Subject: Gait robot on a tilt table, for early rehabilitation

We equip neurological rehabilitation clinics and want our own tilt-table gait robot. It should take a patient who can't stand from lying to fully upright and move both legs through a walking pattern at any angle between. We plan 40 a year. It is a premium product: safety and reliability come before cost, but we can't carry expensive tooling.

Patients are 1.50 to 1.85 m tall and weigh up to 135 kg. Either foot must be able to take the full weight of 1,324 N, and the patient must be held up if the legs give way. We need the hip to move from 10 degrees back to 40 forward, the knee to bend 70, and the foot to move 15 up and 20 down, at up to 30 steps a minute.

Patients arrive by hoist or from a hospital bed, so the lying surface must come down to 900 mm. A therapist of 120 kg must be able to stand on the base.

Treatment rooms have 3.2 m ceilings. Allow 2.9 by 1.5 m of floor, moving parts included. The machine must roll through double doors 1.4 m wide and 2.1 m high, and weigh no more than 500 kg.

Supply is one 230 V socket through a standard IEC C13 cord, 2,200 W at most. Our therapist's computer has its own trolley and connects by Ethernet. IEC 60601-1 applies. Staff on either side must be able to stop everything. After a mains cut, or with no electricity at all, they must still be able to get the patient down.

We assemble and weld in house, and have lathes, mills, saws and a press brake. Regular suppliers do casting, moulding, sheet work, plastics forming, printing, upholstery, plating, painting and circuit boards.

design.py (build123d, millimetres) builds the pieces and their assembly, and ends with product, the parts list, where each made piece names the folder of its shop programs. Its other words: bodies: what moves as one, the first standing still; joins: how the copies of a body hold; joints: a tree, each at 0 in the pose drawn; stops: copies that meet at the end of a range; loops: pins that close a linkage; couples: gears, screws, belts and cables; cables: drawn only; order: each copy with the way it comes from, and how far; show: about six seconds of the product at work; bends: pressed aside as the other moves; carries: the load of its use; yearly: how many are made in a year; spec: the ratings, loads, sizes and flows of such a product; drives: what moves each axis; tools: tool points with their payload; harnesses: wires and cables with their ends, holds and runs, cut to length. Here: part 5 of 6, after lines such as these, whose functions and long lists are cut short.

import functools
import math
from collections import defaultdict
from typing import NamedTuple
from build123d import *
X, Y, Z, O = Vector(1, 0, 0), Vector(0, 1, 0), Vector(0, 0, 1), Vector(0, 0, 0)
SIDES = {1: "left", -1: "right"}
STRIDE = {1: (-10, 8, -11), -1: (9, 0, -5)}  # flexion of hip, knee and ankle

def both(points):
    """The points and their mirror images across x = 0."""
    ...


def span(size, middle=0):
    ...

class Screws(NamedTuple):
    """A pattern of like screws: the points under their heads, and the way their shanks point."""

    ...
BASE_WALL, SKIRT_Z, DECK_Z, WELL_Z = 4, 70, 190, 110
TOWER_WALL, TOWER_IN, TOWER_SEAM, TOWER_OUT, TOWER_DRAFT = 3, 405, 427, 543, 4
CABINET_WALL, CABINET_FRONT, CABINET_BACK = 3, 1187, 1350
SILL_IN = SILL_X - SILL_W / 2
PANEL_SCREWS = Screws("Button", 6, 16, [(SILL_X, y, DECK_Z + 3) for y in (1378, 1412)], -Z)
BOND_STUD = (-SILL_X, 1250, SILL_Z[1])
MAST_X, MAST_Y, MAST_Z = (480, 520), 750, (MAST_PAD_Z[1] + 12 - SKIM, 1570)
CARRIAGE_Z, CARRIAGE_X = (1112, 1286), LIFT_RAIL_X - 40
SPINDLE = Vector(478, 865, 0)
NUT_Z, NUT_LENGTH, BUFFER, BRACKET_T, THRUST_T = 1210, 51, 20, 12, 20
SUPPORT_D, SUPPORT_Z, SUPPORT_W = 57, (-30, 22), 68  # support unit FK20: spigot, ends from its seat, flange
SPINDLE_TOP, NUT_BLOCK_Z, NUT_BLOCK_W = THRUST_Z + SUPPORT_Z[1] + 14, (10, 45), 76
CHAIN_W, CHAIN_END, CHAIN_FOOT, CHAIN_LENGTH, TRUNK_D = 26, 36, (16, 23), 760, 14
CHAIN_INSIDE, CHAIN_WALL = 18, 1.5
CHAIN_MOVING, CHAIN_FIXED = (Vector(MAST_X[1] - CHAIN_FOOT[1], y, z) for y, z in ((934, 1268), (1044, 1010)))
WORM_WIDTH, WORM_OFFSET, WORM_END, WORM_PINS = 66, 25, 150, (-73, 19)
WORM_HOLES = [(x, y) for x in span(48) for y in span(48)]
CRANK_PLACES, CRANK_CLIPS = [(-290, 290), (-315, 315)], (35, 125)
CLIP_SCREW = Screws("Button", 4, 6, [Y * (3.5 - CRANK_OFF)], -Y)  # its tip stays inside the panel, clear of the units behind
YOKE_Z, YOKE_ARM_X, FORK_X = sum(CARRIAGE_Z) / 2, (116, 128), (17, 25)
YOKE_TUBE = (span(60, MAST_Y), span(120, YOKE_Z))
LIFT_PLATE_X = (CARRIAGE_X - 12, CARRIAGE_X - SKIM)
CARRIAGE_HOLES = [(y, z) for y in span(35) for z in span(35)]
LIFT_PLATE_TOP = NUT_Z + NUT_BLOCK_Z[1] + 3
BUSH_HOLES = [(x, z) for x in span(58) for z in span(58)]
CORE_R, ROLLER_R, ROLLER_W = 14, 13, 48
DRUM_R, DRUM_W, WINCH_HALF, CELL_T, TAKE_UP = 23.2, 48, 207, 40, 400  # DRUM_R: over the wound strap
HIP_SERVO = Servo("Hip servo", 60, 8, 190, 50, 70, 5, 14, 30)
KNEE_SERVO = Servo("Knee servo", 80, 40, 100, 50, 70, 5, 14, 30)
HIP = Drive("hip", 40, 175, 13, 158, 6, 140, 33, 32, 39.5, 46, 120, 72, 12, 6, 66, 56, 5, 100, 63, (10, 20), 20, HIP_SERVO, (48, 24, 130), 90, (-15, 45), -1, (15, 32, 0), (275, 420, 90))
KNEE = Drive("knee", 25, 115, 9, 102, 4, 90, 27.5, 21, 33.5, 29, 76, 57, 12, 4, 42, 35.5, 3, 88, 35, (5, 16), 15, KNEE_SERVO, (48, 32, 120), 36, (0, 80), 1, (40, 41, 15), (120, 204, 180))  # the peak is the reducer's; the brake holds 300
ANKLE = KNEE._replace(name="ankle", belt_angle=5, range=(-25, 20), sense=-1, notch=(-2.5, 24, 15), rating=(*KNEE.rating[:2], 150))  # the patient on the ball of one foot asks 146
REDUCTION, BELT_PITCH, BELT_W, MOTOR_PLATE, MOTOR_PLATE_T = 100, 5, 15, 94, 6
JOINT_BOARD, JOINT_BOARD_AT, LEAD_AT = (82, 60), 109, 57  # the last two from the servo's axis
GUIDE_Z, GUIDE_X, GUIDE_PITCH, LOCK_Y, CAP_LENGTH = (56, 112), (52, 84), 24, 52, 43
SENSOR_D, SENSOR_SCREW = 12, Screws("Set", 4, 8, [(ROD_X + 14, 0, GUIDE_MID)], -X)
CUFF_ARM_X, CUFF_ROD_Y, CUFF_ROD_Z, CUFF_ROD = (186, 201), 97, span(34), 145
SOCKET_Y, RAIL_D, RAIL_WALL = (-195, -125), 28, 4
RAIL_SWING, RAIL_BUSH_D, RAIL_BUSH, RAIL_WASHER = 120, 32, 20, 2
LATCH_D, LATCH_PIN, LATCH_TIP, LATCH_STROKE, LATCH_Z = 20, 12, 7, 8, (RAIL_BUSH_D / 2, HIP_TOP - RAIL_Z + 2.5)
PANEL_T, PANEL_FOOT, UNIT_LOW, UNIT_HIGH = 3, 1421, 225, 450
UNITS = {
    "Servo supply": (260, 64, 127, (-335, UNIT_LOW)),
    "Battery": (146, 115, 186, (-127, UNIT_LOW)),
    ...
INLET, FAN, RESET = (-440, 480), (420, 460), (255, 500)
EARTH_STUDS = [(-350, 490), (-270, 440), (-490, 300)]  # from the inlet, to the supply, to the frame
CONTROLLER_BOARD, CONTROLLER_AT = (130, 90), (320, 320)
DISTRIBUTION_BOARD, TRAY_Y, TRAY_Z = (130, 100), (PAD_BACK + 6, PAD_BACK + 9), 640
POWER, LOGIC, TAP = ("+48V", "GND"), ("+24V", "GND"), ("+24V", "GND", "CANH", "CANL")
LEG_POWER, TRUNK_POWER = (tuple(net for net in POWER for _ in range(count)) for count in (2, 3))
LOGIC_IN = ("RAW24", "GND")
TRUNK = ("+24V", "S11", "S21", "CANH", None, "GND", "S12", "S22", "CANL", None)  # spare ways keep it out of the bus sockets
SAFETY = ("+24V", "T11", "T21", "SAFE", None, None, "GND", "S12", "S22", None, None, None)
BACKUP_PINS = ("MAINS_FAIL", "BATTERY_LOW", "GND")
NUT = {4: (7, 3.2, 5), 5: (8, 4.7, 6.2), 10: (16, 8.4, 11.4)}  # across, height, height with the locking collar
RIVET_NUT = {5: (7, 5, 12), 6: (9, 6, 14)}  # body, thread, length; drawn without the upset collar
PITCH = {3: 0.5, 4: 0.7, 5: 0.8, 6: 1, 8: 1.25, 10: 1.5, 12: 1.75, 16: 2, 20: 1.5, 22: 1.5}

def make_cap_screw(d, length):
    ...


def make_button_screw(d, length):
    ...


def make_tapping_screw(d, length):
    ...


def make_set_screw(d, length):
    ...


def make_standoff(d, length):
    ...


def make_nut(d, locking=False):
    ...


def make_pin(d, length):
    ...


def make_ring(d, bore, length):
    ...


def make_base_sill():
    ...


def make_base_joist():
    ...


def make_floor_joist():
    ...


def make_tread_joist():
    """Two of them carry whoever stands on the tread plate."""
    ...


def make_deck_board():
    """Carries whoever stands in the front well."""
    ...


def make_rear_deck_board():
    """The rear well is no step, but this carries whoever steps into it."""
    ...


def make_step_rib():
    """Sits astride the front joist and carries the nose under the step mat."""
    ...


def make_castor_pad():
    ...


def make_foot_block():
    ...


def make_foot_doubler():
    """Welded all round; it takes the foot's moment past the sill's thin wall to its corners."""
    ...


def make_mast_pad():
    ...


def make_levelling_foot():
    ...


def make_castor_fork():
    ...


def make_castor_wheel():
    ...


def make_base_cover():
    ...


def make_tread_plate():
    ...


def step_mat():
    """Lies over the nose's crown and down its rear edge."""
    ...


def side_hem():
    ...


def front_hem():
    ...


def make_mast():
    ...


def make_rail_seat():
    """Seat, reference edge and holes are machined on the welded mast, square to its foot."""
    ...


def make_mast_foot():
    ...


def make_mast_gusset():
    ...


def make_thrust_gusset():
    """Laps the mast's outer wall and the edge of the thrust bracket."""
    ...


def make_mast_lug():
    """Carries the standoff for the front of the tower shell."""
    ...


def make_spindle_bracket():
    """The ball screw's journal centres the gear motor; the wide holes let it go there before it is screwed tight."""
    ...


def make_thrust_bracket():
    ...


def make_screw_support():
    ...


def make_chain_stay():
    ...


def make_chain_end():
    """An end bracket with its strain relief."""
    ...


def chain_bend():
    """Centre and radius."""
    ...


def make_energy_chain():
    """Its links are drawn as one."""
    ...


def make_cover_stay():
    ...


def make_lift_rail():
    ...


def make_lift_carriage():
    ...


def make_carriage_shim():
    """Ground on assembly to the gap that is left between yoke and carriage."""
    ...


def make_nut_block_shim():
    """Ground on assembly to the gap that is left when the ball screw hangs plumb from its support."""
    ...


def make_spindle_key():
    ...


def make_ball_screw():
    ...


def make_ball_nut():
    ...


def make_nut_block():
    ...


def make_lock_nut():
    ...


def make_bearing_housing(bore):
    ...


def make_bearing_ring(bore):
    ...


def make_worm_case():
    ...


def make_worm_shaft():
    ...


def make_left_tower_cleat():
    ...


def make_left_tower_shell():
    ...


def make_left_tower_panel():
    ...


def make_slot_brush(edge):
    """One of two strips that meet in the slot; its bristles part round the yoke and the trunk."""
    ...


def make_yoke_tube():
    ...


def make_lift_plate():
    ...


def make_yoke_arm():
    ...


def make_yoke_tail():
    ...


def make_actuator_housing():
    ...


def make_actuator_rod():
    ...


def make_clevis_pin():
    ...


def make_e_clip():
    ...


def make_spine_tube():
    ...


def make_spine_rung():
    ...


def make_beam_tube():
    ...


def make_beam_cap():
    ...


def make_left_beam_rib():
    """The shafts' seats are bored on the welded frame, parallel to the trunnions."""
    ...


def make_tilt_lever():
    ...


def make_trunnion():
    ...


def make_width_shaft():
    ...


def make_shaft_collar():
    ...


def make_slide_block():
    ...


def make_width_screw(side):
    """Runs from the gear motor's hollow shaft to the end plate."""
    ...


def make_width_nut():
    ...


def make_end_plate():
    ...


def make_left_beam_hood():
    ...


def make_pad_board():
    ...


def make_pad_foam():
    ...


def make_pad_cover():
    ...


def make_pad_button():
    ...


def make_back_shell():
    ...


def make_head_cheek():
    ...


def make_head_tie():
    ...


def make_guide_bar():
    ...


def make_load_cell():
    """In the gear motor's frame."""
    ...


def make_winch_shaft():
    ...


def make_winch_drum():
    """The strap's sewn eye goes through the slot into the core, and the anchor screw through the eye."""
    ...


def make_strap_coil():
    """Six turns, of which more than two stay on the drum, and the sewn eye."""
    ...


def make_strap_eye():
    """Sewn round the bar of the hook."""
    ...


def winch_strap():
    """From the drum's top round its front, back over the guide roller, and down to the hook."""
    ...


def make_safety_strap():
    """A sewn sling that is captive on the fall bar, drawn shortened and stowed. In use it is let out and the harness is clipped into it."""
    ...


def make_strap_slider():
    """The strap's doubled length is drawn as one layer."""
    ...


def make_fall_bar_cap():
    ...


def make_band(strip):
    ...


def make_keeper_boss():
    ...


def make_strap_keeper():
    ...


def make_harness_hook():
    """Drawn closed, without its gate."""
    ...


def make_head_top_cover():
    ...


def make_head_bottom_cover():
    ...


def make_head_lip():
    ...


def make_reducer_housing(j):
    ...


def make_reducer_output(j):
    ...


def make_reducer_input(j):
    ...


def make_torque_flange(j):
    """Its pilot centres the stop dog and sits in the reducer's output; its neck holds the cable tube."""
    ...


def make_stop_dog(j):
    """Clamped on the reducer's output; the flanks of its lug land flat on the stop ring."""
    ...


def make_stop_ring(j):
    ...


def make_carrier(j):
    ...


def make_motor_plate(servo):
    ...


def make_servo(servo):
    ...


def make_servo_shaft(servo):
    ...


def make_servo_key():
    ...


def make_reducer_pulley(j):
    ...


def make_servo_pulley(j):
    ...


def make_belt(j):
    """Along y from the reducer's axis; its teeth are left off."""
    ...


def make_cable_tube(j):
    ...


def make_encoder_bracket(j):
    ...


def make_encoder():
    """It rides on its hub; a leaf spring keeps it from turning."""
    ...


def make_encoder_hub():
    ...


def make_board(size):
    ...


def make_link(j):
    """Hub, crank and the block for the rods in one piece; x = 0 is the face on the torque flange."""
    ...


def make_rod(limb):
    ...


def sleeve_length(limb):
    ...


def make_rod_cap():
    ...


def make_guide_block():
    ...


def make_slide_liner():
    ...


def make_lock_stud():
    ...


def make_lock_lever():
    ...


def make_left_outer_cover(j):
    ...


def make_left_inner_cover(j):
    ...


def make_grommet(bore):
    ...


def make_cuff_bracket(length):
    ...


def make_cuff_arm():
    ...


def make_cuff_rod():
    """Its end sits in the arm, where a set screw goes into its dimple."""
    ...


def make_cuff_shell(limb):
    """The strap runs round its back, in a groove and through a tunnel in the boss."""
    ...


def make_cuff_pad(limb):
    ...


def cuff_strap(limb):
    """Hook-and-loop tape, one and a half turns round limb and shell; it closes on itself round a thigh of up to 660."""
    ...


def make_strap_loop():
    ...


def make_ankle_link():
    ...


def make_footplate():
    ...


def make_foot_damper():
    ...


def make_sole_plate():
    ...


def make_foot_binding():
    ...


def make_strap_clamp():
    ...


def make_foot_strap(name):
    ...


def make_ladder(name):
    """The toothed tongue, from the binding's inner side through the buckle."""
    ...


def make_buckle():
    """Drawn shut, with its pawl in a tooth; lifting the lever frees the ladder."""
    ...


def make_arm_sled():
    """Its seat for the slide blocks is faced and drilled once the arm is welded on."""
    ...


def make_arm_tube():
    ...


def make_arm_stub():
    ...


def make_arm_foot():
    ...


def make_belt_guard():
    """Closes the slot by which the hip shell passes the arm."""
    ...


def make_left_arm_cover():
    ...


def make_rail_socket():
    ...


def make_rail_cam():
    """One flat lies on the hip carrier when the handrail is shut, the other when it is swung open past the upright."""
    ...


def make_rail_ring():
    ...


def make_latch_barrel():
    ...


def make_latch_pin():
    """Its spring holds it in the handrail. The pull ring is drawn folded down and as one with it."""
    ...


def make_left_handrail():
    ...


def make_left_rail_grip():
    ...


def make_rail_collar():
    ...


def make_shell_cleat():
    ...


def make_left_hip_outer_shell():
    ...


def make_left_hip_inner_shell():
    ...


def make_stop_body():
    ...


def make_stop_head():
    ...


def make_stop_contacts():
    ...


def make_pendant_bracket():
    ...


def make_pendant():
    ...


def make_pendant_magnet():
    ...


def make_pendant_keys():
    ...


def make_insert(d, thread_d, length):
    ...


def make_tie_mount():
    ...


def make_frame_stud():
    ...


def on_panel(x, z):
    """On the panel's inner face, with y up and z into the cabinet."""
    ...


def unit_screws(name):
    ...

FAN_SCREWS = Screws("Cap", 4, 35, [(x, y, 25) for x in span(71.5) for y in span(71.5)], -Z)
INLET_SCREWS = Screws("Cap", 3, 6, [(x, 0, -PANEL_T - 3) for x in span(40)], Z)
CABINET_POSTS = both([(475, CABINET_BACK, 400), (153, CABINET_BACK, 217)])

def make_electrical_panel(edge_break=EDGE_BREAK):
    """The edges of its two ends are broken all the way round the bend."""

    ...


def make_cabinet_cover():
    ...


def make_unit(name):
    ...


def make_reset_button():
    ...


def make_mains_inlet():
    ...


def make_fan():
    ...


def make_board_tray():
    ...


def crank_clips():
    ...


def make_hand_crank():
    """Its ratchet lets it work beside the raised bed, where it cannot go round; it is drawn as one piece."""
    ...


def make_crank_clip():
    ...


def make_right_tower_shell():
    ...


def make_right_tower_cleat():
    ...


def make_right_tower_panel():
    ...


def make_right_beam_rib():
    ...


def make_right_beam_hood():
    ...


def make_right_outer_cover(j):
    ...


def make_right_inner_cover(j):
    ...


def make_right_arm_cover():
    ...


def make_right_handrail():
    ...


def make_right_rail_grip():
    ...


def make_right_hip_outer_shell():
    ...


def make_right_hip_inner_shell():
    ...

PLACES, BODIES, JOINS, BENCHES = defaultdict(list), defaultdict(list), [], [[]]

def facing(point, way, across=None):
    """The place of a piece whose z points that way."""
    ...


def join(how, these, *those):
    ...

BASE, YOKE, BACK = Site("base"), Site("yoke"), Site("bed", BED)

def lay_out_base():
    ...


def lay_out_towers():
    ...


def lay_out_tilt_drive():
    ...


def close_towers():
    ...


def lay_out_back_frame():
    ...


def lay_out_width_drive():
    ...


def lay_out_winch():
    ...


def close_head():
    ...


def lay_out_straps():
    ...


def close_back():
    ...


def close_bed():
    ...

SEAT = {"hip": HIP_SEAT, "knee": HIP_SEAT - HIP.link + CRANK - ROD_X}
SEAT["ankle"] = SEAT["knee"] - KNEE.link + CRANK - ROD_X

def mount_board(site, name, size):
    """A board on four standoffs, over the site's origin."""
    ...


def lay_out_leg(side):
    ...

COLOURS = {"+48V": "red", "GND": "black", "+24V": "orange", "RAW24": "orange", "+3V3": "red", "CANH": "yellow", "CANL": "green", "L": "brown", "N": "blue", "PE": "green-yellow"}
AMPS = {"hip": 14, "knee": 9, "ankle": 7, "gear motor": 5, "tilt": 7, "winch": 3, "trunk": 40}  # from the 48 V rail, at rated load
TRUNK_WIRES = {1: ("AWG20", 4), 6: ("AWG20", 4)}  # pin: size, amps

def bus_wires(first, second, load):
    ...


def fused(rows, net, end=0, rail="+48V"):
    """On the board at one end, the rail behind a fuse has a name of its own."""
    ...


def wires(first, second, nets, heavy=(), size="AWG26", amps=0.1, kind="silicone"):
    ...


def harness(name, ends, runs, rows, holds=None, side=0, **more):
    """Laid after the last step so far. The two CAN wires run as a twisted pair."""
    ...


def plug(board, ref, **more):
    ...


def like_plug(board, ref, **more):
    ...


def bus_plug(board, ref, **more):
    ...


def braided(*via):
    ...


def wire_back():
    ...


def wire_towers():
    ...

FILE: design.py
def wire_trunk(actuator):
    cabinet, back, top = "Controller board-1", "Distribution board-1", YOKE_TUBE[1][1]
    ends = {
        "power": like_plug(cabinet, "J4"),
        "signals": plug(cabinet, "J5"),
        "tilt": bus_plug(cabinet, "J6"),
        "actuator": actuator.end("Tilt actuator housing-1", "lead", (-57, 31, 150), Y, Z),
        "back power": plug(back, "J1"),
        "back signals": plug(back, "J2"),
    }
    holds = {
        "cabinet": {"at": Vector(420, 1250, 255), "along": Vector(0.2, 0, -1)},
        "sill": BASE.tie("Base sill-1", (SILL_IN, 1080, 170), -X, -Y, TRUNK_D),
        **{name: BASE.tie("Left tower panel-1", (TOWER_IN + TOWER_WALL, 1058, z), X, Z, TRUNK_D, [X * 30, Y * 80]) for name, z in (("foot", 330), ("waist", 640), ("shoulder", 950))},
        "stay": {"by": "Energy chain end-1", "at": CHAIN_FIXED, "along": -Z},
        "lift": {"by": "Energy chain end-2", "at": CHAIN_MOVING, "along": -Z},
        "plate": YOKE.tie("Lift plate-1", (sum(LIFT_PLATE_X) / 2, SPINDLE.Y, LIFT_PLATE_TOP), Z, -Y, TRUNK_D, [Z * 70, Y * 60, X * 150]),
        "yoke": YOKE.tie("Yoke tube-1", (300, 764, top), Z, X, TRUNK_D),
        "arm": YOKE.tie("Yoke arm-1", (YOKE_ARM_X[0], 560, 1440), -X, Vector(0, -0.75, 0.66), 12),
        "tray": BACK.tie("Board tray-1", (0, TRAY_Y[1], 510), Y, Z, 12),
    }
    runs = [
        ["power", *BASE.via((388, 1266, 296)), "cabinet"],
        ["signals", *BASE.via((392, 1265, 318)), "cabinet"],
        ["tilt", *BASE.via((362, 1268, 284)), "cabinet"],
        braided("cabinet", *BASE.via((428, 1254, 190), (440, 1200, 168)), "sill", *BASE.via((440, 1020, 195)), "foot", "waist", "shoulder", *BASE.via((424, 1056, 1040), (460, 1050, 1082)), "stay"),
        {"via": ["stay", chain_bend()[0] - Z * chain_bend()[1], "lift"], "chain": True},
        braided("lift", *BASE.via((482, 950, 1330), (445, 946, 1325), (428, 905, 1285)), "plate", *BASE.via((410, 798, 1272), (360, 770, 1272)), "yoke"),
        braided("yoke", *BASE.via((200, 790, 1300), (120, 890, 1390)), "actuator"),
        braided("yoke", *BASE.via((200, 735, 1272), (122, 668, 1272), (92, 625, 1350)), "arm", *BASE.via((80, 480, 1515), (10, 400, 1490), (0, 350, 1545)), "tray"),
        ["tray", *BACK.via((2, 212, 560), (8, 255, 605)), "back power"],
        ["tray", *BACK.via((-6, 208, 560), (-10, 238, 605)), "back signals"],
    ]
    rows = wires("power", "back power", TRUNK_POWER, size="AWG14", amps=round(AMPS["trunk"] / 3, 1)) + wires("signals", "back signals", TRUNK, TRUNK_WIRES)
    harness("Trunk", ends, runs, rows + fused(bus_wires("tilt", "actuator", "tilt"), "TILT48"), holds)

def wire_cabinet():
    panel, board = BASE.on(at=on_panel(0, 0)), "Controller board-1"

    def terminal(name, depth, x=0, by="ferrule", row=X, pitch=9, copy=1):
        """On top of a unit of the lower row, or under one of the upper."""
        middle, foot = UNITS[name][2 + copy]
        return panel.end(f"{name}-{copy}", by, (middle + x, foot + UNITS[name][2] * (foot < UNIT_HIGH), depth), Y if foot < UNIT_HIGH else -Y, row, pitch=pitch)

    def inlet(y):
        return panel.end("Mains inlet-1", "spade 6.3", (INLET[0], INLET[1] + y, 40), Z, X, pitch=14)

    def stud(k, out):
        return panel.end(f"Earth stud-{k + 1}", "ring M5", (*EARTH_STUDS[k], NUT[5][1]), out, Z)

    frame, main = BASE.end("Frame stud-1", "ring M5", Vector(BOND_STUD) + Z * NUT[5][1], Y, Z), (POWER, "10 mm2", AMPS["trunk"])
    for name, first, second, nets, size, amps, way in (
        ("Mains wires", inlet(-12), terminal("Servo supply", 50, -85), ("L", "N"), "1.5 mm2", 9.5, [(-432, 452, 82), (-421, 400, 56)]),
        ("Earth wire", inlet(14), stud(0, -X), ("PE",), "1.5 mm2", 0, [(-420, 498, 76), (-398, 494, 25)]),
        ("Supply earth", stud(1, -X), terminal("Servo supply", 50, -65), ("PE",), "1.5 mm2", 0, [(-330, 438, 14), (-392, 410, 46)]),
        ("Frame earth", stud(2, -Y), frame, ("PE",), "1.5 mm2", 0, [(-490, 240, 12), (-487, 200, 45)]),
        ("Backup feed", terminal("Servo supply", 52, 105), terminal("Backup unit", 52, -14), *main, [(-230, 436, 52), (-30, 436, 52)]),
        ("Battery wires", terminal("Battery", 90), terminal("Backup unit", 90, -18), ("BATTERY", "GND"), *main[1:], [(-127, 475, 90), (-34, 475, 90)]),
        ("Backup signals", terminal("Backup unit", 14, 16, pitch=5), plug(board, "J13"), BACKUP_PINS, "AWG24", 0.01, [(0, 385, 14), (22, 385, 4), (170, 400, 4), (250, 400, 4), (268, 385, 40), (278, 359, 44)]),
        ("Breaker feed", terminal("Backup unit", 108, 14), terminal("Drive breaker", 70), *main, [(22, 402, 90), (50, 360, 70)]),
        ("Contactor feed", terminal("Drive breaker", 42), terminal("Contactor", 72), *main, [(76, 358, 57)]),
        ("Contactor link", terminal("Contactor", 42), terminal("Contactor", 72, copy=2), *main, [(128, 358, 57)]),
        ("Chopper feed", terminal("Contactor", 42, copy=2), terminal("Brake chopper", 14, -8), *main, [(154, 395, 42), (182, 434, 28)]),
        ("Drive feed", terminal("Brake chopper", 42, 8, pitch=6), like_plug(board, "J1"), TRUNK_POWER, "AWG12", round(AMPS["trunk"] / 3, 1), [(228, 432, 58), (255, 415, 104), (274, 358, 92)]),
        ("Logic supply feed", terminal("Drive breaker", 16), terminal("Logic supply", 16, 38), POWER, "10 mm2", 3, []),
        ("Logic feed", terminal("Logic supply", 30, 8), plug(board, "J2"), LOGIC_IN, "AWG16", 5, [(26, 424, 50), (80, 410, 128), (255, 392, 134), (306, 356, 80)]),
        ("Safety wires", terminal("Safety relay", 84, 14, row=Z, pitch=4), plug(board, "J3"), SAFETY, "AWG22", 0.5, [(158, 412, 86), (215, 452, 100), (300, 430, 84), (336, 362, 58)]),
        ("Coil wires", terminal("Safety relay", 16, -14, row=Z, pitch=5), terminal("Contactor", 14, pitch=6), ("SAFE", "GND", "MIRROR1", "MIRROR2"), "AWG22", 0.3, [(108, 380, 15)]),
        ("Second coil wires", terminal("Safety relay", 16, 4, row=Z, pitch=5), terminal("Contactor", 14, pitch=6, copy=2), ("SAFE2", "GND", "MIRROR2", "MIRROR3"), "AWG22", 0.3, [(142, 380, 15)]),
        ("Reset wires", terminal("Safety relay", 100, -10, row=Z, pitch=5), panel.end("Reset button-1", "ferrule", (*RESET, 40 - PANEL_T), Z, X, pitch=8), ("MIRROR3", "START"), "AWG22", 0.1, [(120, 424, 116), (150, 460, 130), (235, 498, 100)]),
        ("Fan lead", panel.end("Fan-1", "lead", (FAN[0] - 28, FAN[1] - 40, 15), -Y, X), plug(board, "J9"), LOGIC, "AWG22", 0.1, [(382, 388, 30), (367, 364, 36)]),
    ):
        rows = wires("a", "b", nets, size=size, amps=amps, kind="600 V flex" if "mm2" in size else "flex")
        harness(name, {"a": first, "b": second}, [{"via": ["a", *panel.via(*way), "b"], "dressed": True}], fused(rows, "AUX24", 1, "+24V") if nets == LOGIC else rows)
    ends = {"a": terminal("Gateway", 14, pitch=5), "b": plug(board, "J10")}
    harness("Gateway lead", ends, [["a", *panel.via((430, 368, 30), (392, 356, 52)), "b"]], fused(wires("a", "b", TAP), "AUX24", 1, "+24V"))


def wire_mains_cord():
    ends = {"plug": BASE.on(at=on_panel(*INLET)).end("Mains inlet-1", "C13", (0, -8, -PANEL_T - 3), -Z, X), "wall": {"by": "open", "at": Vector(-1127, -507, 5), "out": Vector(0.35, 0.94, 0)}}
    way = BASE.via((-470, 1500, 400), (-600, 1530, 70), (-760, 1330, 5), (-865, 800, 5), (-899, 382, 5), (-944, 35, 5), (-1036, -265, 5))
    cores = [[net, net, net, COLOURS[net], amps] for net, amps in (("L", 9.5), ("N", 9.5), ("PE", 0))]
    harness("Mains cord", ends, [["plug", *way, "wall"]], [], cables=[{"kind": "3x1.5 rubber mains cable", "d": 9.5, "from": "plug", "to": "wall", "cores": cores}])


def lay_out_cabinet():
    BASE.fit("Electrical panel", Z, 30)
    BASE.screw(PANEL_SCREWS._replace(points=both(PANEL_SCREWS.points)))
    mounts = [(name, place, Z, unit_screws(name)) for name, (_, _, _, *places) in UNITS.items() for place in places]
    for name, place, come, screws in (*mounts, ("Fan", FAN, Z, FAN_SCREWS), ("Mains inlet", INLET, -Z, INLET_SCREWS)):
        site = BASE.on(at=on_panel(*place))
        site.fit(name, come, 50)
        site.screw(screws)
    mount_board(BASE.on(at=on_panel(*CONTROLLER_AT)), "Controller board", CONTROLLER_BOARD)
    BASE.on(at=on_panel(*FAN)).fit("Lock nut M4", -Z, 10, *(facing((x, y, -PANEL_T), -Z) for x, y, _ in FAN_SCREWS.points))
    reset = BASE.on(at=on_panel(*RESET))
    reset.fit("Reset button", -Z, 50, facing(Z * -PANEL_T, -Z))
    reset.fit("Reset button nut", Z, 45)
    studs = [BASE.on(at=on_panel(*place)) for place in EARTH_STUDS]  # on bare metal; each lug lies between two nuts
    for earth in studs:
        earth.fit("Earth stud", -Z, 20, facing(Z * -PANEL_T, -Z))
        earth.fit("Nut M5", Z, 18)
    for earth in (*studs, BASE.on(at=Pos(BOND_STUD))):
        earth.fit("Nut M5", Z, 18, Pos(Z * (NUT[5][1] + 0.8)))


def close_cabinet():
    BASE.standoffs(5, CABINET_BACK - CABINET_FRONT - CABINET_WALL, CABINET_POSTS, -Y)
    BASE.fit("Nut M5", Y, 10, *(facing(Vector(p) + Y * PANEL_T, Y) for p in CABINET_POSTS))
    BASE.fit("Cabinet cover", -Y, 5, then=[Z * 400])
    BASE.screw(Screws("Button", 5, 12, [(x, CABINET_FRONT, z) for x, _, z in CABINET_POSTS], Y))
    clips = BASE.fit("Crank clip", Y, 10, *map(Pos, crank_clips()))
    BASE.screw(CLIP_SCREW._replace(points=crank_clips()).moved(CLIP_SCREW.points[0]))
    for k in range(0, len(clips), 2):
        join("snap", BASE.fit("Hand crank", Y, 20, Pos(crank_clips()[k]) * Pos(X * -CRANK_CLIPS[0])), clips[k : k + 2])


TRAY = BACK.on(at=facing((0, TRAY_Y[1], TRAY_Z), Y, -X))
lay_out_base()
lay_out_cabinet()
wire_cabinet()
lay_out_towers()
wire_towers()
lay_out_back_frame()
ACTUATOR_SITE = lay_out_tilt_drive()
mount_board(TRAY, "Distribution board", DISTRIBUTION_BOARD)
wire_trunk(ACTUATOR_SITE)
lay_out_width_drive()
lay_out_winch()
wire_back()
close_head()
close_back()
lay_out_straps()
for leg in SIDES:
    lay_out_leg(leg)
close_bed()
close_cabinet()
close_towers()
wire_mains_cord()


def copies(name, piece):
    return [place * piece for place in PLACES[name]]


if __name__ == "__main__":
    assembly = Compound(children=[
        *copies("Base sill", make_base_sill()),  # Base sill
        *copies("Base joist", make_base_joist()),  # Base joist
        *copies("Floor joist", make_floor_joist()),  # Floor joist
        *copies("Tread joist", make_tread_joist()),  # Tread joist
        *copies("Step rib", make_step_rib()),  # Step rib
        *copies("Deck board", make_deck_board()),  # Deck board
        *copies("Rear deck board", make_rear_deck_board()),  # Rear deck board
        *copies("Castor pad", make_castor_pad()),  # Castor pad
        *copies("Foot block", make_foot_block()),  # Foot block
        *copies("Foot doubler", make_foot_doubler()),  # Foot doubler
        *copies("Mast pad", make_mast_pad()),  # Mast pad
        *copies("Levelling foot", make_levelling_foot()),  # Levelling foot
        *copies("Castor fork", make_castor_fork()),  # Castor fork
        *copies("Castor wheel", make_castor_wheel()),  # Castor wheel
        *copies("Base cover", make_base_cover()),  # Base cover
        *copies("Step mat", make_band(step_mat())),  # Step mat
        *copies("Mat side hem", make_band(side_hem())),  # Mat side hem
        *copies("Mat front hem", make_band(front_hem())),  # Mat front hem
        *copies("Tread plate", make_tread_plate()),  # Tread plate
        *copies("Mast", make_mast()),  # Mast
        *copies("Rail seat", make_rail_seat()),  # Rail seat
        *copies("Mast foot", make_mast_foot()),  # Mast foot
        *copies("Mast gusset", make_mast_gusset()),  # Mast gusset
        *copies("Mast lug", make_mast_lug()),  # Mast lug
        *copies("Spindle bracket", make_spindle_bracket()),  # Spindle bracket
        *copies("Thrust bracket", make_thrust_bracket()),  # Thrust bracket
        *copies("Thrust gusset", make_thrust_gusset()),  # Thrust gusset
        *copies("Cover stay", make_cover_stay()),  # Cover stay
        *copies("Chain stay", make_chain_stay()),  # Chain stay
        *copies("Energy chain end", make_chain_end()),  # Energy chain end
        *copies("Energy chain", make_energy_chain()),  # Energy chain
        *copies("Lift rail", make_lift_rail()),  # Lift rail
        *copies("Lift carriage", make_lift_carriage()),  # Lift carriage
        *copies("Carriage shim", make_carriage_shim()),  # Carriage shim
        *copies("Ball screw", make_ball_screw()),  # Ball screw
        *copies("Ball nut", make_ball_nut()),  # Ball nut
        *copies("Spindle key", make_spindle_key()),  # Spindle key
        *copies("Nut block", make_nut_block()),  # Nut block
        *copies("Nut block shim", make_nut_block_shim()),  # Nut block shim
        *copies("Lift buffer", make_ring(50, 32, BUFFER)),  # Lift buffer
        *copies("Spindle nut", make_lock_nut()),  # Spindle nut
        *copies("Screw support", make_screw_support()),  # Screw support
        *copies("Screw support rings", make_ring(30, 20, SUPPORT_Z[1] - SUPPORT_Z[0])),  # Screw support rings
        *copies("Bearing housing 20", make_bearing_housing(20)),  # Bearing housing 20
        *copies("Bearing inner ring 20", make_bearing_ring(20)),  # Bearing inner ring 20
        *copies("Bearing housing 40", make_bearing_housing(40)),  # Bearing housing 40
        *copies("Bearing inner ring 40", make_bearing_ring(40)),  # Bearing inner ring 40
        *copies("Gear motor", make_worm_case()),  # Gear motor
        *copies("Gear motor shaft", make_worm_shaft()),  # Gear motor shaft
        *copies("Left tower shell", make_left_tower_shell()),  # Left tower shell
        *copies("Right tower shell", make_right_tower_shell()),  # Right tower shell
        *copies("Left tower panel", make_left_tower_panel()),  # Left tower panel
        *copies("Right tower panel", make_right_tower_panel()),  # Right tower panel
        *copies("Left tower cleat", make_left_tower_cleat()),  # Left tower cleat
        *copies("Right tower cleat", make_right_tower_cleat()),  # Right tower cleat
        *copies("Front slot brush", make_slot_brush(0)),  # Front slot brush
        *copies("Rear slot brush", make_slot_brush(1)),  # Rear slot brush
        *copies("Yoke tube", make_yoke_tube()),  # Yoke tube
        *copies("Lift plate", make_lift_plate()),  # Lift plate
        *copies("Yoke arm", make_yoke_arm()),  # Yoke arm
        *copies("Yoke tail", make_yoke_tail()),  # Yoke tail
        *copies("Tilt actuator housing", make_actuator_housing()),  # Tilt actuator housing
        *copies("Tilt actuator rod", make_actuator_rod()),  # Tilt actuator rod
        *copies("Clevis pin", make_clevis_pin()),  # Clevis pin
        *copies("E-clip", make_e_clip()),  # E-clip
        *copies("Spine tube", make_spine_tube()),  # Spine tube
        *copies("Spine rung", make_spine_rung()),  # Spine rung
        *copies("Beam tube", make_beam_tube()),  # Beam tube
        *copies("Beam cap", make_beam_cap()),  # Beam cap
        *copies("Left beam rib", make_left_beam_rib()),  # Left beam rib
        *copies("Right beam rib", make_right_beam_rib()),  # Right beam rib
        *copies("Tilt lever", make_tilt_lever()),  # Tilt lever
        *copies("Trunnion", make_trunnion()),  # Trunnion
        *copies("Width shaft", make_width_shaft()),  # Width shaft
        *copies("Shaft collar", make_shaft_collar()),  # Shaft collar
        *copies("Slide block", make_slide_block()),  # Slide block
        *copies("Width screw left", make_width_screw(1)),  # Width screw left
        *copies("Width nut left", make_width_nut()),  # Width nut left
        *copies("Width screw right", make_width_screw(-1)),  # Width screw right
        *copies("Width nut right", make_width_nut()),  # Width nut right
        *copies("Screw bush", make_ring(26, 20.02, 12)),  # Screw bush
        *copies("End plate", make_end_plate()),  # End plate
        *copies("Left beam hood", make_left_beam_hood()),  # Left beam hood
        *copies("Right beam hood", make_right_beam_hood()),  # Right beam hood
        *copies("Pad board", make_pad_board()),  # Pad board
        *copies("Pad insert", make_ring(10, 6, 13)),  # Pad insert
        *copies("Pad foam", make_pad_foam()),  # Pad foam
        *copies("Pad cover", make_pad_cover()),  # Pad cover
        *copies("Pad button", make_pad_button()),  # Pad button
        *copies("Back shell", make_back_shell()),  # Back shell
        *copies("Head cheek", make_head_cheek()),  # Head cheek
        *copies("Head tie", make_head_tie()),  # Head tie
        *copies("Guide bar", make_guide_bar()),  # Guide bar
        *copies("Load cell", make_load_cell()),  # Load cell
        *copies("Winch motor", make_worm_case()),  # Winch motor
        *copies("Winch motor shaft", make_worm_shaft()),  # Winch motor shaft
        *copies("Winch shaft", make_winch_shaft()),  # Winch shaft
        *copies("Winch drum", make_winch_drum()),  # Winch drum
        *copies("Strap coil", make_strap_coil()),  # Strap coil
        *copies("Guide roller", make_ring(2 * ROLLER_R, 20.05, ROLLER_W)),  # Guide roller
        *copies("Roller washer", make_ring(32, 6.4, 2)),  # Roller washer
        *copies("Keeper boss", make_keeper_boss()),  # Keeper boss
        *copies("Winch strap", make_band(winch_strap())),  # Winch strap
        *copies("Strap eye", make_strap_eye()),  # Strap eye
        *copies("Safety strap", make_safety_strap()),  # Safety strap
        *copies("Strap slider", make_strap_slider()),  # Strap slider
        *copies("Fall bar cap", make_fall_bar_cap()),  # Fall bar cap
        *copies("Strap keeper", make_strap_keeper()),  # Strap keeper
        *copies("Harness hook", make_harness_hook()),  # Harness hook
        *copies("Head top cover", make_head_top_cover()),  # Head top cover
        *copies("Head bottom cover", make_head_bottom_cover()),  # Head bottom cover
        *copies("Head lip", make_head_lip()),  # Head lip
        *copies("Hip reducer housing", make_reducer_housing(HIP)),  # Hip reducer housing
        *copies("Hip reducer output", make_reducer_output(HIP)),  # Hip reducer output
        *copies("Hip reducer input shaft", make_reducer_input(HIP)),  # Hip reducer input shaft
        *copies("Hip torque flange", make_torque_flange(HIP)),  # Hip torque flange
        *copies("Hip stop ring", make_stop_ring(HIP)),  # Hip stop ring
        *copies("Hip carrier", make_carrier(HIP)),  # Hip carrier
        *copies("Hip servo", make_servo(HIP_SERVO)),  # Hip servo
        *copies("Hip servo shaft", make_servo_shaft(HIP_SERVO)),  # Hip servo shaft
        *copies("Hip reducer pulley", make_reducer_pulley(HIP)),  # Hip reducer pulley
        *copies("Hip servo pulley", make_servo_pulley(HIP)),  # Hip servo pulley
        *copies("Hip belt", make_belt(HIP)),  # Hip belt
        *copies("Knee reducer housing", make_reducer_housing(KNEE)),  # Knee reducer housing
        *copies("Knee reducer output", make_reducer_output(KNEE)),  # Knee reducer output
        *copies("Knee reducer input shaft", make_reducer_input(KNEE)),  # Knee reducer input shaft
        *copies("Knee torque flange", make_torque_flange(KNEE)),  # Knee torque flange
        *copies("Knee stop ring", make_stop_ring(KNEE)),  # Knee stop ring
        *copies("Knee carrier", make_carrier(KNEE)),  # Knee carrier
        *copies("Knee servo", make_servo(KNEE_SERVO)),  # Knee servo
        *copies("Knee servo shaft", make_servo_shaft(KNEE_SERVO)),  # Knee servo shaft
        *copies("Knee reducer pulley", make_reducer_pulley(KNEE)),  # Knee reducer pulley
        *copies("Knee servo pulley", make_servo_pulley(KNEE)),  # Knee servo pulley
        *copies("Knee belt", make_belt(KNEE)),  # Knee belt
        *copies("Ankle reducer housing", make_reducer_housing(ANKLE)),  # Ankle reducer housing
        *copies("Ankle reducer output", make_reducer_output(ANKLE)),  # Ankle reducer output
        *copies("Ankle reducer input shaft", make_reducer_input(ANKLE)),  # Ankle reducer input shaft
        *copies("Ankle torque flange", make_torque_flange(ANKLE)),  # Ankle torque flange
        *copies("Ankle stop ring", make_stop_ring(ANKLE)),  # Ankle stop ring
        *copies("Ankle carrier", make_carrier(ANKLE)),  # Ankle carrier
        *copies("Ankle reducer pulley", make_reducer_pulley(ANKLE)),  # Ankle reducer pulley
        *copies("Ankle servo pulley", make_servo_pulley(ANKLE)),  # Ankle servo pulley
        *copies("Ankle belt", make_belt(ANKLE)),  # Ankle belt
        *copies("Motor plate", make_motor_plate(HIP_SERVO)),  # Motor plate
        *copies("Stop dog", make_stop_dog(KNEE)),  # Stop dog
        *copies("Hip stop dog", make_stop_dog(HIP)),  # Hip stop dog
        *copies("Servo key", make_servo_key()),  # Servo key
        *copies("Cable tube", make_cable_tube(KNEE)),  # Cable tube
        *copies("Hip cable tube", make_cable_tube(HIP)),  # Hip cable tube
        *copies("Encoder bracket", make_encoder_bracket(KNEE)),  # Encoder bracket
        *copies("Hip encoder bracket", make_encoder_bracket(HIP)),  # Hip encoder bracket
        *copies("Joint encoder", make_encoder()),  # Joint encoder
        *copies("Joint encoder hub", make_encoder_hub()),  # Joint encoder hub
        *copies("Joint board", make_board(JOINT_BOARD)),  # Joint board
        *copies("Thigh link", make_link(HIP)),  # Thigh link
        *copies("Shank link", make_link(KNEE)),  # Shank link
        *copies("Thigh rod", make_rod("thigh")),  # Thigh rod
        *copies("Thigh stop sleeve", make_ring(25, 21, sleeve_length("thigh"))),  # Thigh stop sleeve
        *copies("Left knee outer cover", make_left_outer_cover(KNEE)),  # Left knee outer cover
        *copies("Right knee outer cover", make_right_outer_cover(KNEE)),  # Right knee outer cover
        *copies("Left knee inner cover", make_left_inner_cover(KNEE)),  # Left knee inner cover
        *copies("Right knee inner cover", make_right_inner_cover(KNEE)),  # Right knee inner cover
        *copies("Thigh cuff bracket", make_cuff_bracket(SEAT["knee"] - CUFF_ARM_X[1])),  # Thigh cuff bracket
        *copies("Thigh cuff shell", make_cuff_shell("thigh")),  # Thigh cuff shell
        *copies("Thigh cuff pad", make_cuff_pad("thigh")),  # Thigh cuff pad
        *copies("Thigh cuff strap", make_band(cuff_strap("thigh"))),  # Thigh cuff strap
        *copies("Shank rod", make_rod("shank")),  # Shank rod
        *copies("Shank stop sleeve", make_ring(25, 21, sleeve_length("shank"))),  # Shank stop sleeve
        *copies("Left ankle outer cover", make_left_outer_cover(ANKLE)),  # Left ankle outer cover
        *copies("Right ankle outer cover", make_right_outer_cover(ANKLE)),  # Right ankle outer cover
        *copies("Left ankle inner cover", make_left_inner_cover(ANKLE)),  # Left ankle inner cover
        *copies("Right ankle inner cover", make_right_inner_cover(ANKLE)),  # Right ankle inner cover
        *copies("Shank cuff bracket", make_cuff_bracket(SEAT["ankle"] - CUFF_ARM_X[1])),  # Shank cuff bracket
        *copies("Shank cuff shell", make_cuff_shell("shank")),  # Shank cuff shell
        *copies("Shank cuff pad", make_cuff_pad("shank")),  # Shank cuff pad
        *copies("Shank cuff strap", make_band(cuff_strap("shank"))),  # Shank cuff strap
        *copies("Rod cap", make_rod_cap()),  # Rod cap
        *copies("Guide block", make_guide_block()),  # Guide block
        *copies("Length sensor", make_pin(SENSOR_D, GUIDE_Z[1] - GUIDE_Z[0])),  # Length sensor
        *copies("Slide liner", make_slide_liner()),  # Slide liner
        *copies("Length lock stud", make_lock_stud()),  # Length lock stud
        *copies("Length lock lever", make_lock_lever()),  # Length lock lever
        *copies("Grommet", make_grommet(7.4)),  # Grommet
        *copies("Wide grommet", make_grommet(9.4)),  # Wide grommet
        *copies("Cuff arm", make_cuff_arm()),  # Cuff arm
        *copies("Cuff rod", make_cuff_rod()),  # Cuff rod
        *copies("Cuff insert", make_insert(7, 6, 8)),  # Cuff insert
        *copies("Strap loop", make_strap_loop()),  # Strap loop
        *copies("Ankle link", make_ankle_link()),  # Ankle link
        *copies("Footplate", make_footplate()),  # Footplate
        *copies("Foot damper", make_foot_damper()),  # Foot damper
        *copies("Sole plate", make_sole_plate()),  # Sole plate
        *copies("Foot binding", make_foot_binding()),  # Foot binding
        *copies("Binding insert", make_insert(6, 5, 10)),  # Binding insert
        *copies("Strap clamp", make_strap_clamp()),  # Strap clamp
        *copies("Toe strap", make_foot_strap("Toe")),  # Toe strap
        *copies("Instep strap", make_foot_strap("Instep")),  # Instep strap
        *copies("Ratchet buckle", make_buckle()),  # Ratchet buckle
        *copies("Toe ladder", make_ladder("Toe")),  # Toe ladder
        *copies("Instep ladder", make_ladder("Instep")),  # Instep ladder
        *copies("Arm sled", make_arm_sled()),  # Arm sled
        *copies("Arm tube", make_arm_tube()),  # Arm tube
        *copies("Arm stub", make_arm_stub()),  # Arm stub
        *copies("Arm foot", make_arm_foot()),  # Arm foot
        *copies("Belt guard", make_belt_guard()),  # Belt guard
        *copies("Left arm cover", make_left_arm_cover()),  # Left arm cover
        *copies("Right arm cover", make_right_arm_cover()),  # Right arm cover
        *copies("Rail socket", make_rail_socket()),  # Rail socket
        *copies("Rail bush", make_ring(RAIL_BUSH_D, RAIL_D + 0.08, RAIL_BUSH)),  # Rail bush
        *copies("Rail friction washer", make_ring(37, RAIL_D + 1, RAIL_WASHER)),  # Rail friction washer
        *copies("Rail ring", make_rail_ring()),  # Rail ring
        *copies("Rail cam", make_rail_cam()),  # Rail cam
        *copies("Rail latch barrel", make_latch_barrel()),  # Rail latch barrel
        *copies("Rail latch pin", make_latch_pin()),  # Rail latch pin
        *copies("Left handrail", make_left_handrail()),  # Left handrail
        *copies("Right handrail", make_right_handrail()),  # Right handrail
        *copies("Left rail grip", make_left_rail_grip()),  # Left rail grip
        *copies("Right rail grip", make_right_rail_grip()),  # Right rail grip
        *copies("Rail collar", make_rail_collar()),  # Rail collar
        *copies("Shell cleat", make_shell_cleat()),  # Shell cleat
        *copies("Left hip outer shell", make_left_hip_outer_shell()),  # Left hip outer shell
        *copies("Right hip outer shell", make_right_hip_outer_shell()),  # Right hip outer shell
        *copies("Left hip inner shell", make_left_hip_inner_shell()),  # Left hip inner shell
        *copies("Right hip inner shell", make_right_hip_inner_shell()),  # Right hip inner shell
        *copies("Emergency stop body", make_stop_body()),  # Emergency stop body
        *copies("Emergency stop head", make_stop_head()),  # Emergency stop head
        *copies("Emergency stop nut", make_ring(29, 22, 6)),  # Emergency stop nut
        *copies("Emergency stop contacts", make_stop_contacts()),  # Emergency stop contacts
        *copies("Pendant bracket", make_pendant_bracket()),  # Pendant bracket
        *copies("Pendant", make_pendant()),  # Pendant
        *copies("Pendant magnet", make_pendant_magnet()),  # Pendant magnet
        *copies("Pendant keys", make_pendant_keys()),  # Pendant keys
        *copies("Tie mount", make_tie_mount()),  # Tie mount
        *copies("Cord grommet", make_grommet(4.6)),  # Cord grommet
        *copies("Blanking grommet", make_grommet(1)),  # Blanking grommet
        *copies("Electrical panel", make_electrical_panel()),  # Electrical panel
        *copies("Cabinet cover", make_cabinet_cover()),  # Cabinet cover
        *copies("Hand crank", make_hand_crank()),  # Hand crank
        *copies("Crank clip", make_crank_clip()),  # Crank clip
        *copies("Servo supply", make_unit("Servo supply")),  # Servo supply
        *copies("Logic supply", make_unit("Logic supply")),  # Logic supply
        *copies("Battery", make_unit("Battery")),  # Battery
        *copies("Backup unit", make_unit("Backup unit")),  # Backup unit
        *copies("Contactor", make_unit("Contactor")),  # Contactor
        *copies("Safety relay", make_unit("Safety relay")),  # Safety relay
        *copies("Brake chopper", make_unit("Brake chopper")),  # Brake chopper
        *copies("Drive breaker", make_unit("Drive breaker")),  # Drive breaker
        *copies("Gateway", make_unit("Gateway")),  # Gateway
        *copies("Reset button", make_reset_button()),  # Reset button
        *copies("Reset button nut", make_ring(29, 22, 6)),  # Reset button nut
        *copies("Mains inlet", make_mains_inlet()),  # Mains inlet
        *copies("Fan", make_fan()),  # Fan
        *copies("Controller board", make_board(CONTROLLER_BOARD)),  # Controller board
        *copies("Distribution board", make_board(DISTRIBUTION_BOARD)),  # Distribution board
        *copies("Board tray", make_board_tray()),  # Board tray
        *copies("Earth stud", make_button_screw(5, 16)),  # Earth stud
        *copies("Frame stud", make_frame_stud()),  # Frame stud
        *copies("Nut M5", make_nut(5)),  # Nut M5
        *copies("Lock nut M4", make_nut(4, True)),  # Lock nut M4
        *copies("Lock nut M10", make_nut(10, True)),  # Lock nut M10
        *copies("Rivet nut M5", make_ring(*RIVET_NUT[5])),  # Rivet nut M5
        *copies("Rivet nut M6", make_ring(*RIVET_NUT[6])),  # Rivet nut M6
        *copies("Button screw M4x6", make_button_screw(4, 6)),  # Button screw M4x6
        *copies("Button screw M4x10", make_button_screw(4, 10)),  # Button screw M4x10
        *copies("Button screw M5x12", make_button_screw(5, 12)),  # Button screw M5x12
        *copies("Button screw M5x16", make_button_screw(5, 16)),  # Button screw M5x16
        *copies("Button screw M5x20", make_button_screw(5, 20)),  # Button screw M5x20
        *copies("Button screw M5x25", make_button_screw(5, 25)),  # Button screw M5x25
        *copies("Button screw M6x12", make_button_screw(6, 12)),  # Button screw M6x12
        *copies("Button screw M6x16", make_button_screw(6, 16)),  # Button screw M6x16
        *copies("Button screw M8x25", make_button_screw(8, 25)),  # Button screw M8x25
        *copies("Button screw M8x30", make_button_screw(8, 30)),  # Button screw M8x30
        *copies("Button screw M8x55", make_button_screw(8, 55)),  # Button screw M8x55
        *copies("Cap screw M3x6", make_cap_screw(3, 6)),  # Cap screw M3x6
        *copies("Cap screw M3x8", make_cap_screw(3, 8)),  # Cap screw M3x8
        *copies("Cap screw M3x16", make_cap_screw(3, 16)),  # Cap screw M3x16
        *copies("Cap screw M4x16", make_cap_screw(4, 16)),  # Cap screw M4x16
        *copies("Cap screw M4x20", make_cap_screw(4, 20)),  # Cap screw M4x20
        *copies("Cap screw M4x25", make_cap_screw(4, 25)),  # Cap screw M4x25
        *copies("Cap screw M4x35", make_cap_screw(4, 35)),  # Cap screw M4x35
        *copies("Cap screw M5x12", make_cap_screw(5, 12)),  # Cap screw M5x12
        *copies("Cap screw M5x16", make_cap_screw(5, 16)),  # Cap screw M5x16
        *copies("Cap screw M5x20", make_cap_screw(5, 20)),  # Cap screw M5x20
        *copies("Cap screw M6x14", make_cap_screw(6, 14)),  # Cap screw M6x14
        *copies("Cap screw M6x16", make_cap_screw(6, 16)),  # Cap screw M6x16
        *copies("Cap screw M6x20", make_cap_screw(6, 20)),  # Cap screw M6x20
        *copies("Cap screw M6x25", make_cap_screw(6, 25)),  # Cap screw M6x25
        *copies("Cap screw M6x30", make_cap_screw(6, 30)),  # Cap screw M6x30
        *copies("Cap screw M6x35", make_cap_screw(6, 35)),  # Cap screw M6x35
        *copies("Cap screw M6x60", make_cap_screw(6, 60)),  # Cap screw M6x60
        *copies("Cap screw M8x16", make_cap_screw(8, 16)),  # Cap screw M8x16
        *copies("Cap screw M8x20", make_cap_screw(8, 20)),  # Cap screw M8x20
        *copies("Cap screw M8x25", make_cap_screw(8, 25)),  # Cap screw M8x25
        *copies("Cap screw M8x30", make_cap_screw(8, 30)),  # Cap screw M8x30
        *copies("Cap screw M8x55", make_cap_screw(8, 55)),  # Cap screw M8x55
        *copies("Cap screw M8x90", make_cap_screw(8, 90)),  # Cap screw M8x90
        *copies("Cap screw M8x140", make_cap_screw(8, 140)),  # Cap screw M8x140
        *copies("Cap screw M10x30", make_cap_screw(10, 30)),  # Cap screw M10x30
        *copies("Cap screw M12x25", make_cap_screw(12, 25)),  # Cap screw M12x25
        *copies("Cap screw M12x30", make_cap_screw(12, 30)),  # Cap screw M12x30
        *copies("Set screw M3x4", make_set_screw(3, 4)),  # Set screw M3x4
        *copies("Set screw M4x5", make_set_screw(4, 5)),  # Set screw M4x5
        *copies("Set screw M4x8", make_set_screw(4, 8)),  # Set screw M4x8
        *copies("Set screw M6x6", make_set_screw(6, 6)),  # Set screw M6x6
        *copies("Set screw M6x10", make_set_screw(6, 10)),  # Set screw M6x10
        *copies("Set screw M8x8", make_set_screw(8, 8)),  # Set screw M8x8
        *copies("Spring pin 4x28", make_pin(4, 28)),  # Spring pin 4x28
        *copies("Spring pin 6x26", make_pin(6, 26)),  # Spring pin 6x26
        *copies("Spring pin 6x30", make_pin(6, 30)),  # Spring pin 6x30
        *copies("Spring pin 10x20", make_pin(10, 20)),  # Spring pin 10x20

        *copies("Spring pin 10x45", make_pin(10, 45)),  # Spring pin 10x45
        *copies("Standoff M3x6", make_standoff(3, 6)),  # Standoff M3x6
        *copies("Standoff M3x36", make_standoff(3, 36)),  # Standoff M3x36
        *copies("Standoff M4x15", make_standoff(4, 15)),  # Standoff M4x15
        *copies("Standoff M4x50", make_standoff(4, 50)),  # Standoff M4x50
        *copies("Standoff M4x85", make_standoff(4, 85)),  # Standoff M4x85
        *copies("Standoff M5x14", make_standoff(5, 14)),  # Standoff M5x14
        *copies("Standoff M5x45", make_standoff(5, 45)),  # Standoff M5x45
        *copies("Standoff M5x54", make_standoff(5, 54)),  # Standoff M5x54
        *copies("Standoff M5x82", make_standoff(5, 82)),  # Standoff M5x82
        *copies("Standoff M5x99", make_standoff(5, 99)),  # Standoff M5x99
        *copies("Standoff M5x112", make_standoff(5, 112)),  # Standoff M5x112
        *copies("Standoff M5x119", make_standoff(5, 119)),  # Standoff M5x119
        *copies("Standoff M5x160", make_standoff(5, 160)),  # Standoff M5x160
        *copies("Standoff M5x183", make_standoff(5, 183)),  # Standoff M5x183
        *copies("Tapping screw 2.9x6.5", make_tapping_screw(2.9, 6.5)),  # Tapping screw 2.9x6.5
        *copies("Tapping screw 4.2x13", make_tapping_screw(4.2, 13)),  # Tapping screw 4.2x13
    ])

STEEL, ALU = "mild steel S235", "aluminium 6061-T6"
IVORY, FRAME_COAT, SATIN = "#e4e5d5 paint", "dark grey paint", "aluminium"
RED, BLACK = "#c41e35 anodised aluminium", "#1c1c1e anodised aluminium"


def made(name, material, finish, **more):
    return name, {"folder": name.lower().replace(" ", "_"), "material": material, "finish": finish, **more}


def bought(name, sold_as, material, finish, grams, **more):
    return name, {"bought": sold_as, "material": material, "finish": finish, "grams": grams, **more}


def standard(name, sold_as):
    return name, {"bought": sold_as, "finish": "zinc steel"}


def thread(points, way, d, length, male=False):
    return [{"male": male, "d": d, "pitch": PITCH[d], "from": Vector(p), "to": Vector(p) + way * length} for p in points]


def panel_unit(name, sold_as, material, finish, grams):
    return bought(name, sold_as, material, finish, grams, threads=thread(unit_screws(name).moved(Z * PANEL_T).points, Z, 4, 9))


def gait(*angles):
    names = [(f"{hand} {j.name}", drawn) for side, hand in SIDES.items() for j, drawn in zip((HIP, KNEE, ANKLE), STRIDE[side])]
    return {name: angle - drawn for (name, drawn), angle in zip(names, angles)}


CASTOR = "hospital swivel castor 100 x 32, plate 100 x 85, 150 kg"
RAIL = "profile rail and carriage 25, standard, 1340 long, 26.5 kN"
BALL_SCREW = "ball screw and nut 25 x 5, thread 1156 long, 16.9 kN, ends machined with keyseat and hexagon socket"
CHAIN = f"one-piece energy chain with film hinges, inside {CHAIN_INSIDE} x {CHAIN_INSIDE}, radius 55, {CHAIN_LENGTH} long, with two end brackets"
FK20 = "ball screw support unit FK20, paired angular contact bearings and lock nut, 17.9 kN axial"
BRUSH = "self-adhesive strip brush, soft nylon bristles {} long, 1360 long"
UCFL204 = "two-bolt flange ball bearing unit, shaft 20, bolts 90 apart, 12.8 kN"
UCFL208 = "two-bolt flange ball bearing unit, shaft 40, bolts 144 apart, 29 kN"
WORM = "worm gear motor 48 V 200 W, 10 to 1, 5.4 N m, 300 rpm, with CANopen drive, absolute encoder and brake 0.8 N m"
WORM_THREADS = thread([(x, y, 0) for x, y in WORM_HOLES], -Z, 6, 15) + thread([(x, y, -WORM_WIDTH) for x, y in WORM_HOLES], Z, 6, 15)
ACTUATOR = "electric linear actuator 48 V, 10000 N, 10 mm/s, 7 A, stroke 300, self-locking, with CANopen drive, end switches, position sensor and hand crank"
LEAD_SCREW = {1: "lead screw Tr20x4 right-hand with bronze nut, 400 long, hexagon socket in its end", -1: "lead screw Tr20x4 left-hand with bronze nut, 760 long, hexagon socket in its end"}
WINCH_MOTOR = "self-locking worm gear motor 48 V 100 W, 300 to 1, 40 N m, 10 rpm, with CANopen drive, absolute encoder and brake"
LIFTING_STRAP = "polyester webbing lifting strap 38 x 1.5, 1100 long, sewn eye at each end, 15 kN"
FALL_SLING = "adjustable sewn anchor sling EN 795 B, polyester 38 x 1.5, 270 to 540 long, with steel slider, 18 kN"
SERVOS = {
    "Hip": "servo motor 48 V 600 W, 1.91 N m, 3000 rpm, with CANopen drive, encoder and releasable brake 2 N m",
    "Knee": "flat servo motor 48 V 400 W, 1.27 N m at 3000 rpm, 4500 rpm at most, with CANopen drive, encoder and releasable brake 2 N m",
}
ENCODER = "absolute hollow-shaft encoder 14 bit, bore 12, with two limit switches"
LOCK = "cam clamping lever M8 x 30, red"
STOP = "emergency stop button 22 mm, 36 mm head, twist release, 2 NC"
PLUNGER = f"spring-loaded indexing plunger M20 x 1.5, long barrel, hardened pin {LATCH_PIN}, stroke {LATCH_STROKE}, with pull ring"
PENDANT = "hand pendant 24 V, 8 hold-to-run keys, CANopen"
RATCHET = "sew-on ratchet buckle 26 mm with toothed ladder strap 18 mm on a two-hole foot"
RESET_BUTTON = "push button 22 mm, flush, 1 NO"


def reducer(j):
    return f"high-torque strain wave reducer, hollow unit {j.size}, {REDUCTION} to 1, with crossed roller bearing, bore {j.bore}"


PIECES = dict([
    made("Base sill", STEEL, FRAME_COAT),
    made("Base joist", STEEL, FRAME_COAT),
    made("Floor joist", STEEL, FRAME_COAT),
    made("Tread joist", STEEL, FRAME_COAT),
    made("Step rib", STEEL, FRAME_COAT),
    made("Deck board", "plywood", "plywood"),
    made("Rear deck board", "plywood", "plywood"),
    made("Castor pad", STEEL, FRAME_COAT),
    made("Foot block", STEEL, FRAME_COAT),
    made("Foot doubler", STEEL, FRAME_COAT),
    made("Mast pad", STEEL, FRAME_COAT),
    bought("Levelling foot", "levelling foot M16 x 180 with hexagon socket, 70 pad", "steel", "zinc steel", 450, threads=thread([(0, 0, 30)], Z, 16, DECK_Z - 24, True)),
    bought("Castor fork", CASTOR, "steel", "zinc steel", 600),
    bought("Castor wheel", CASTOR, "PA6", "grey plastic", 200),
    made("Base cover", "ABS", IVORY),
    made("Step mat", "rubber", "#8b8a8e rubber"),
    made("Mat side hem", "fabric", "#a4a4a6 fabric"),
    made("Mat front hem", "fabric", "#a4a4a6 fabric"),
    made("Tread plate", "aluminium 5052-H32", IVORY),
    made("Mast", STEEL, FRAME_COAT),
    made("Rail seat", STEEL, FRAME_COAT),
    made("Mast foot", STEEL, FRAME_COAT),
    made("Mast gusset", STEEL, FRAME_COAT),
    made("Mast lug", STEEL, FRAME_COAT),
    made("Spindle bracket", STEEL, FRAME_COAT),
    made("Thrust bracket", STEEL, FRAME_COAT),
    made("Thrust gusset", STEEL, FRAME_COAT),
    made("Cover stay", "aluminium 6063-T6", "aluminium"),
    made("Chain stay", ALU, "aluminium"),
    bought("Energy chain end", CHAIN, "PA6", "black plastic", 30),
    bought("Energy chain", CHAIN, "PA6", "black plastic", 100, flexible=True),
    bought("Lift rail", RAIL, "bearing steel", "ground steel", 3850),
    bought("Lift carriage", RAIL, "bearing steel", "ground steel", 510, threads=thread([(CARRIAGE_X, MAST_Y + y, z) for y, z in CARRIAGE_HOLES], X, 6, 10)),
    made("Carriage shim", "stainless steel 304", "stainless steel"),
    bought("Ball screw", BALL_SCREW, "bearing steel", "ground steel", 4550, threads=thread([Z * (SPINDLE_TOP - 16)], Z, 20, 16, True)),
    bought("Ball nut", BALL_SCREW, "bearing steel", "ground steel", 420),
    bought("Spindle key", "parallel key DIN 6885 A 6 x 6 x 50", "steel C45", "bright steel", 14),
    made("Nut block", ALU, "aluminium"),
    made("Nut block shim", "stainless steel 304", "stainless steel"),
    bought("Lift buffer", "polyurethane buffer ring 50 x 32 x 20", "TPU", "black plastic", 28),
    bought("Spindle nut", FK20, "steel", "blackened steel", 38, threads=thread([O], Z, 20, 10)),
    bought("Screw support", FK20, "steel", "blackened steel", 950),
    bought("Screw support rings", FK20, "bearing steel", "bright steel", 160),
    bought("Bearing housing 20", UCFL204, "cast iron", "green paint", 388),
    bought("Bearing inner ring 20", UCFL204, "bearing steel", "bright steel", 72, threads=thread([(0, 10, 29.1)], Y, 6, 4)),
    bought("Bearing housing 40", UCFL208, "cast iron", "green paint", 1320),
    bought("Bearing inner ring 40", UCFL208, "bearing steel", "bright steel", 280, threads=thread([(0, 20, 45.8)], Y, 8, 6)),
    bought("Gear motor", WORM, "aluminium", "dark grey paint", 2100, threads=WORM_THREADS),
    bought("Gear motor shaft", WORM, "steel", "bright steel", 320),
    made("Left tower shell", "ABS", IVORY),
    made("Right tower shell", "ABS", IVORY),
    made("Left tower panel", "ABS", IVORY),
    made("Right tower panel", "ABS", IVORY),
    made("Left tower cleat", "PA12", "white plastic"),
    made("Right tower cleat", "PA12", "white plastic"),
    bought("Front slot brush", BRUSH.format(40), "bristle", "black fabric", 110, flexible=True),
    bought("Rear slot brush", BRUSH.format(60), "bristle", "black fabric", 140, flexible=True),
    made("Yoke tube", STEEL, IVORY),
    made("Lift plate", STEEL, IVORY),
    made("Yoke arm", STEEL, IVORY),
    made("Yoke tail", STEEL, IVORY),
    bought("Tilt actuator housing", ACTUATOR, "aluminium", "aluminium", 4000),
    bought("Tilt actuator rod", ACTUATOR, "stainless steel", "chrome", 1200),
    bought("Clevis pin", "hardened grooved clevis pin 12 x 55", "alloy steel", "zinc steel", 56),
    standard("E-clip", "DIN6799 9"),
    made("Spine tube", STEEL, IVORY),
    made("Spine rung", STEEL, IVORY),
    made("Beam tube", STEEL, IVORY),
    made("Beam cap", STEEL, IVORY),
    made("Left beam rib", STEEL, IVORY),
    made("Right beam rib", STEEL, IVORY),
    made("Tilt lever", STEEL, IVORY),
    made("Trunnion", "alloy steel 42CrMo4", "blackened steel"),
    made("Width shaft", "hardened shaft steel", "chrome"),
    bought("Shaft collar", "shaft collar DIN 705 A 30", "steel", "zinc steel", 105, threads=thread([(0, -15, 0)], -Y, 8, 7.5)),
    bought("Slide block", "linear plain bearing block for shaft 30, PTFE-lined, self-aligning by 0.5 degrees, 20 kN static", "aluminium", "aluminium", 660, threads=thread([(x, -30, z) for x, z in BUSH_HOLES], Y, 8, 18)),
    bought("Width screw left", LEAD_SCREW[1], "steel C45", "bright steel", 800),
    bought("Width nut left", LEAD_SCREW[1], "bronze", "bronze", 450, threads=thread([(x, -30, 0) for x in span(20)], Y, 6, 14)),
    bought("Width screw right", LEAD_SCREW[-1], "steel C45", "bright steel", 1520),
    bought("Width nut right", LEAD_SCREW[-1], "bronze", "bronze", 450, threads=thread([(x, -30, 0) for x in span(20)], Y, 6, 14)),
    bought("Screw bush", "sintered bronze bush 20 x 26 x 12", "sintered bronze", "bronze", 18),
    made("End plate", ALU, "aluminium"),
    made("Left beam hood", "PA12", IVORY),
    made("Right beam hood", "PA12", IVORY),
    made("Pad board", "plywood", "plywood"),
    bought("Pad insert", "screw-in wood insert M6 x 13", "steel", "zinc steel", 4, threads=thread([O], Z, 6, 13) + [{"male": True, "d": 10, "pitch": -2.5, "from": O, "to": Z * 13}]),
    made("Pad foam", "foam", "white foam"),
    made("Pad cover", "leather", "#748c80 leather"),
    bought("Pad button", "upholstery eyelet cap 28", "ABS", "#93a89e plastic", 2),
    made("Back shell", "ABS", IVORY),
    made("Head cheek", STEEL, IVORY),
    made("Head tie", STEEL, IVORY),
    made("Guide bar", "structural steel S355", IVORY),
    bought("Load cell", "reaction torque load cell 100 N m", "aluminium", "aluminium", 420, threads=thread([(0, y, CELL_T) for y in span(74)], -Z, 8, 18)),
    bought("Winch motor", WINCH_MOTOR, "aluminium", "dark grey paint", 2300, threads=WORM_THREADS),
    bought("Winch motor shaft", WINCH_MOTOR, "steel", "bright steel", 320),
    made("Winch shaft", "alloy steel 42CrMo4", "blackened steel"),
    made("Winch drum", ALU, "aluminium"),
    bought("Strap coil", LIFTING_STRAP, "fabric", "#dcdcd0 fabric", 36, flexible=True),
    bought("Guide roller", "PTFE-lined steel bush 20 x 26 x 48", "steel", "zinc steel", 78),
    bought("Roller washer", "large washer 6.4 x 32 x 2", "steel", "zinc steel", 12),
    made("Keeper boss", STEEL, IVORY),
    bought("Winch strap", LIFTING_STRAP, "fabric", "#dcdcd0 fabric", 18, flexible=True),
    bought("Strap eye", LIFTING_STRAP, "fabric", "#dcdcd0 fabric", 3, flexible=True),
    bought("Safety strap", FALL_SLING, "fabric", "#dcdcd0 fabric", 55, flexible=True),
    bought("Strap slider", FALL_SLING, "steel", "blackened steel", 27),
    made("Fall bar cap", ALU, RED),
    made("Strap keeper", "structural steel S355", "#a8232f paint"),
    bought("Harness hook", "locking karabiner 22 kN, blue anodised", "aluminium", "#1c86b0 paint", 45),
    made("Head top cover", "ABS", IVORY),
    made("Head bottom cover", "ABS", IVORY),
    made("Head lip", "PA12", "white plastic"),
    bought("Hip reducer housing", reducer(HIP), "alloy steel", "blackened steel", 5600),
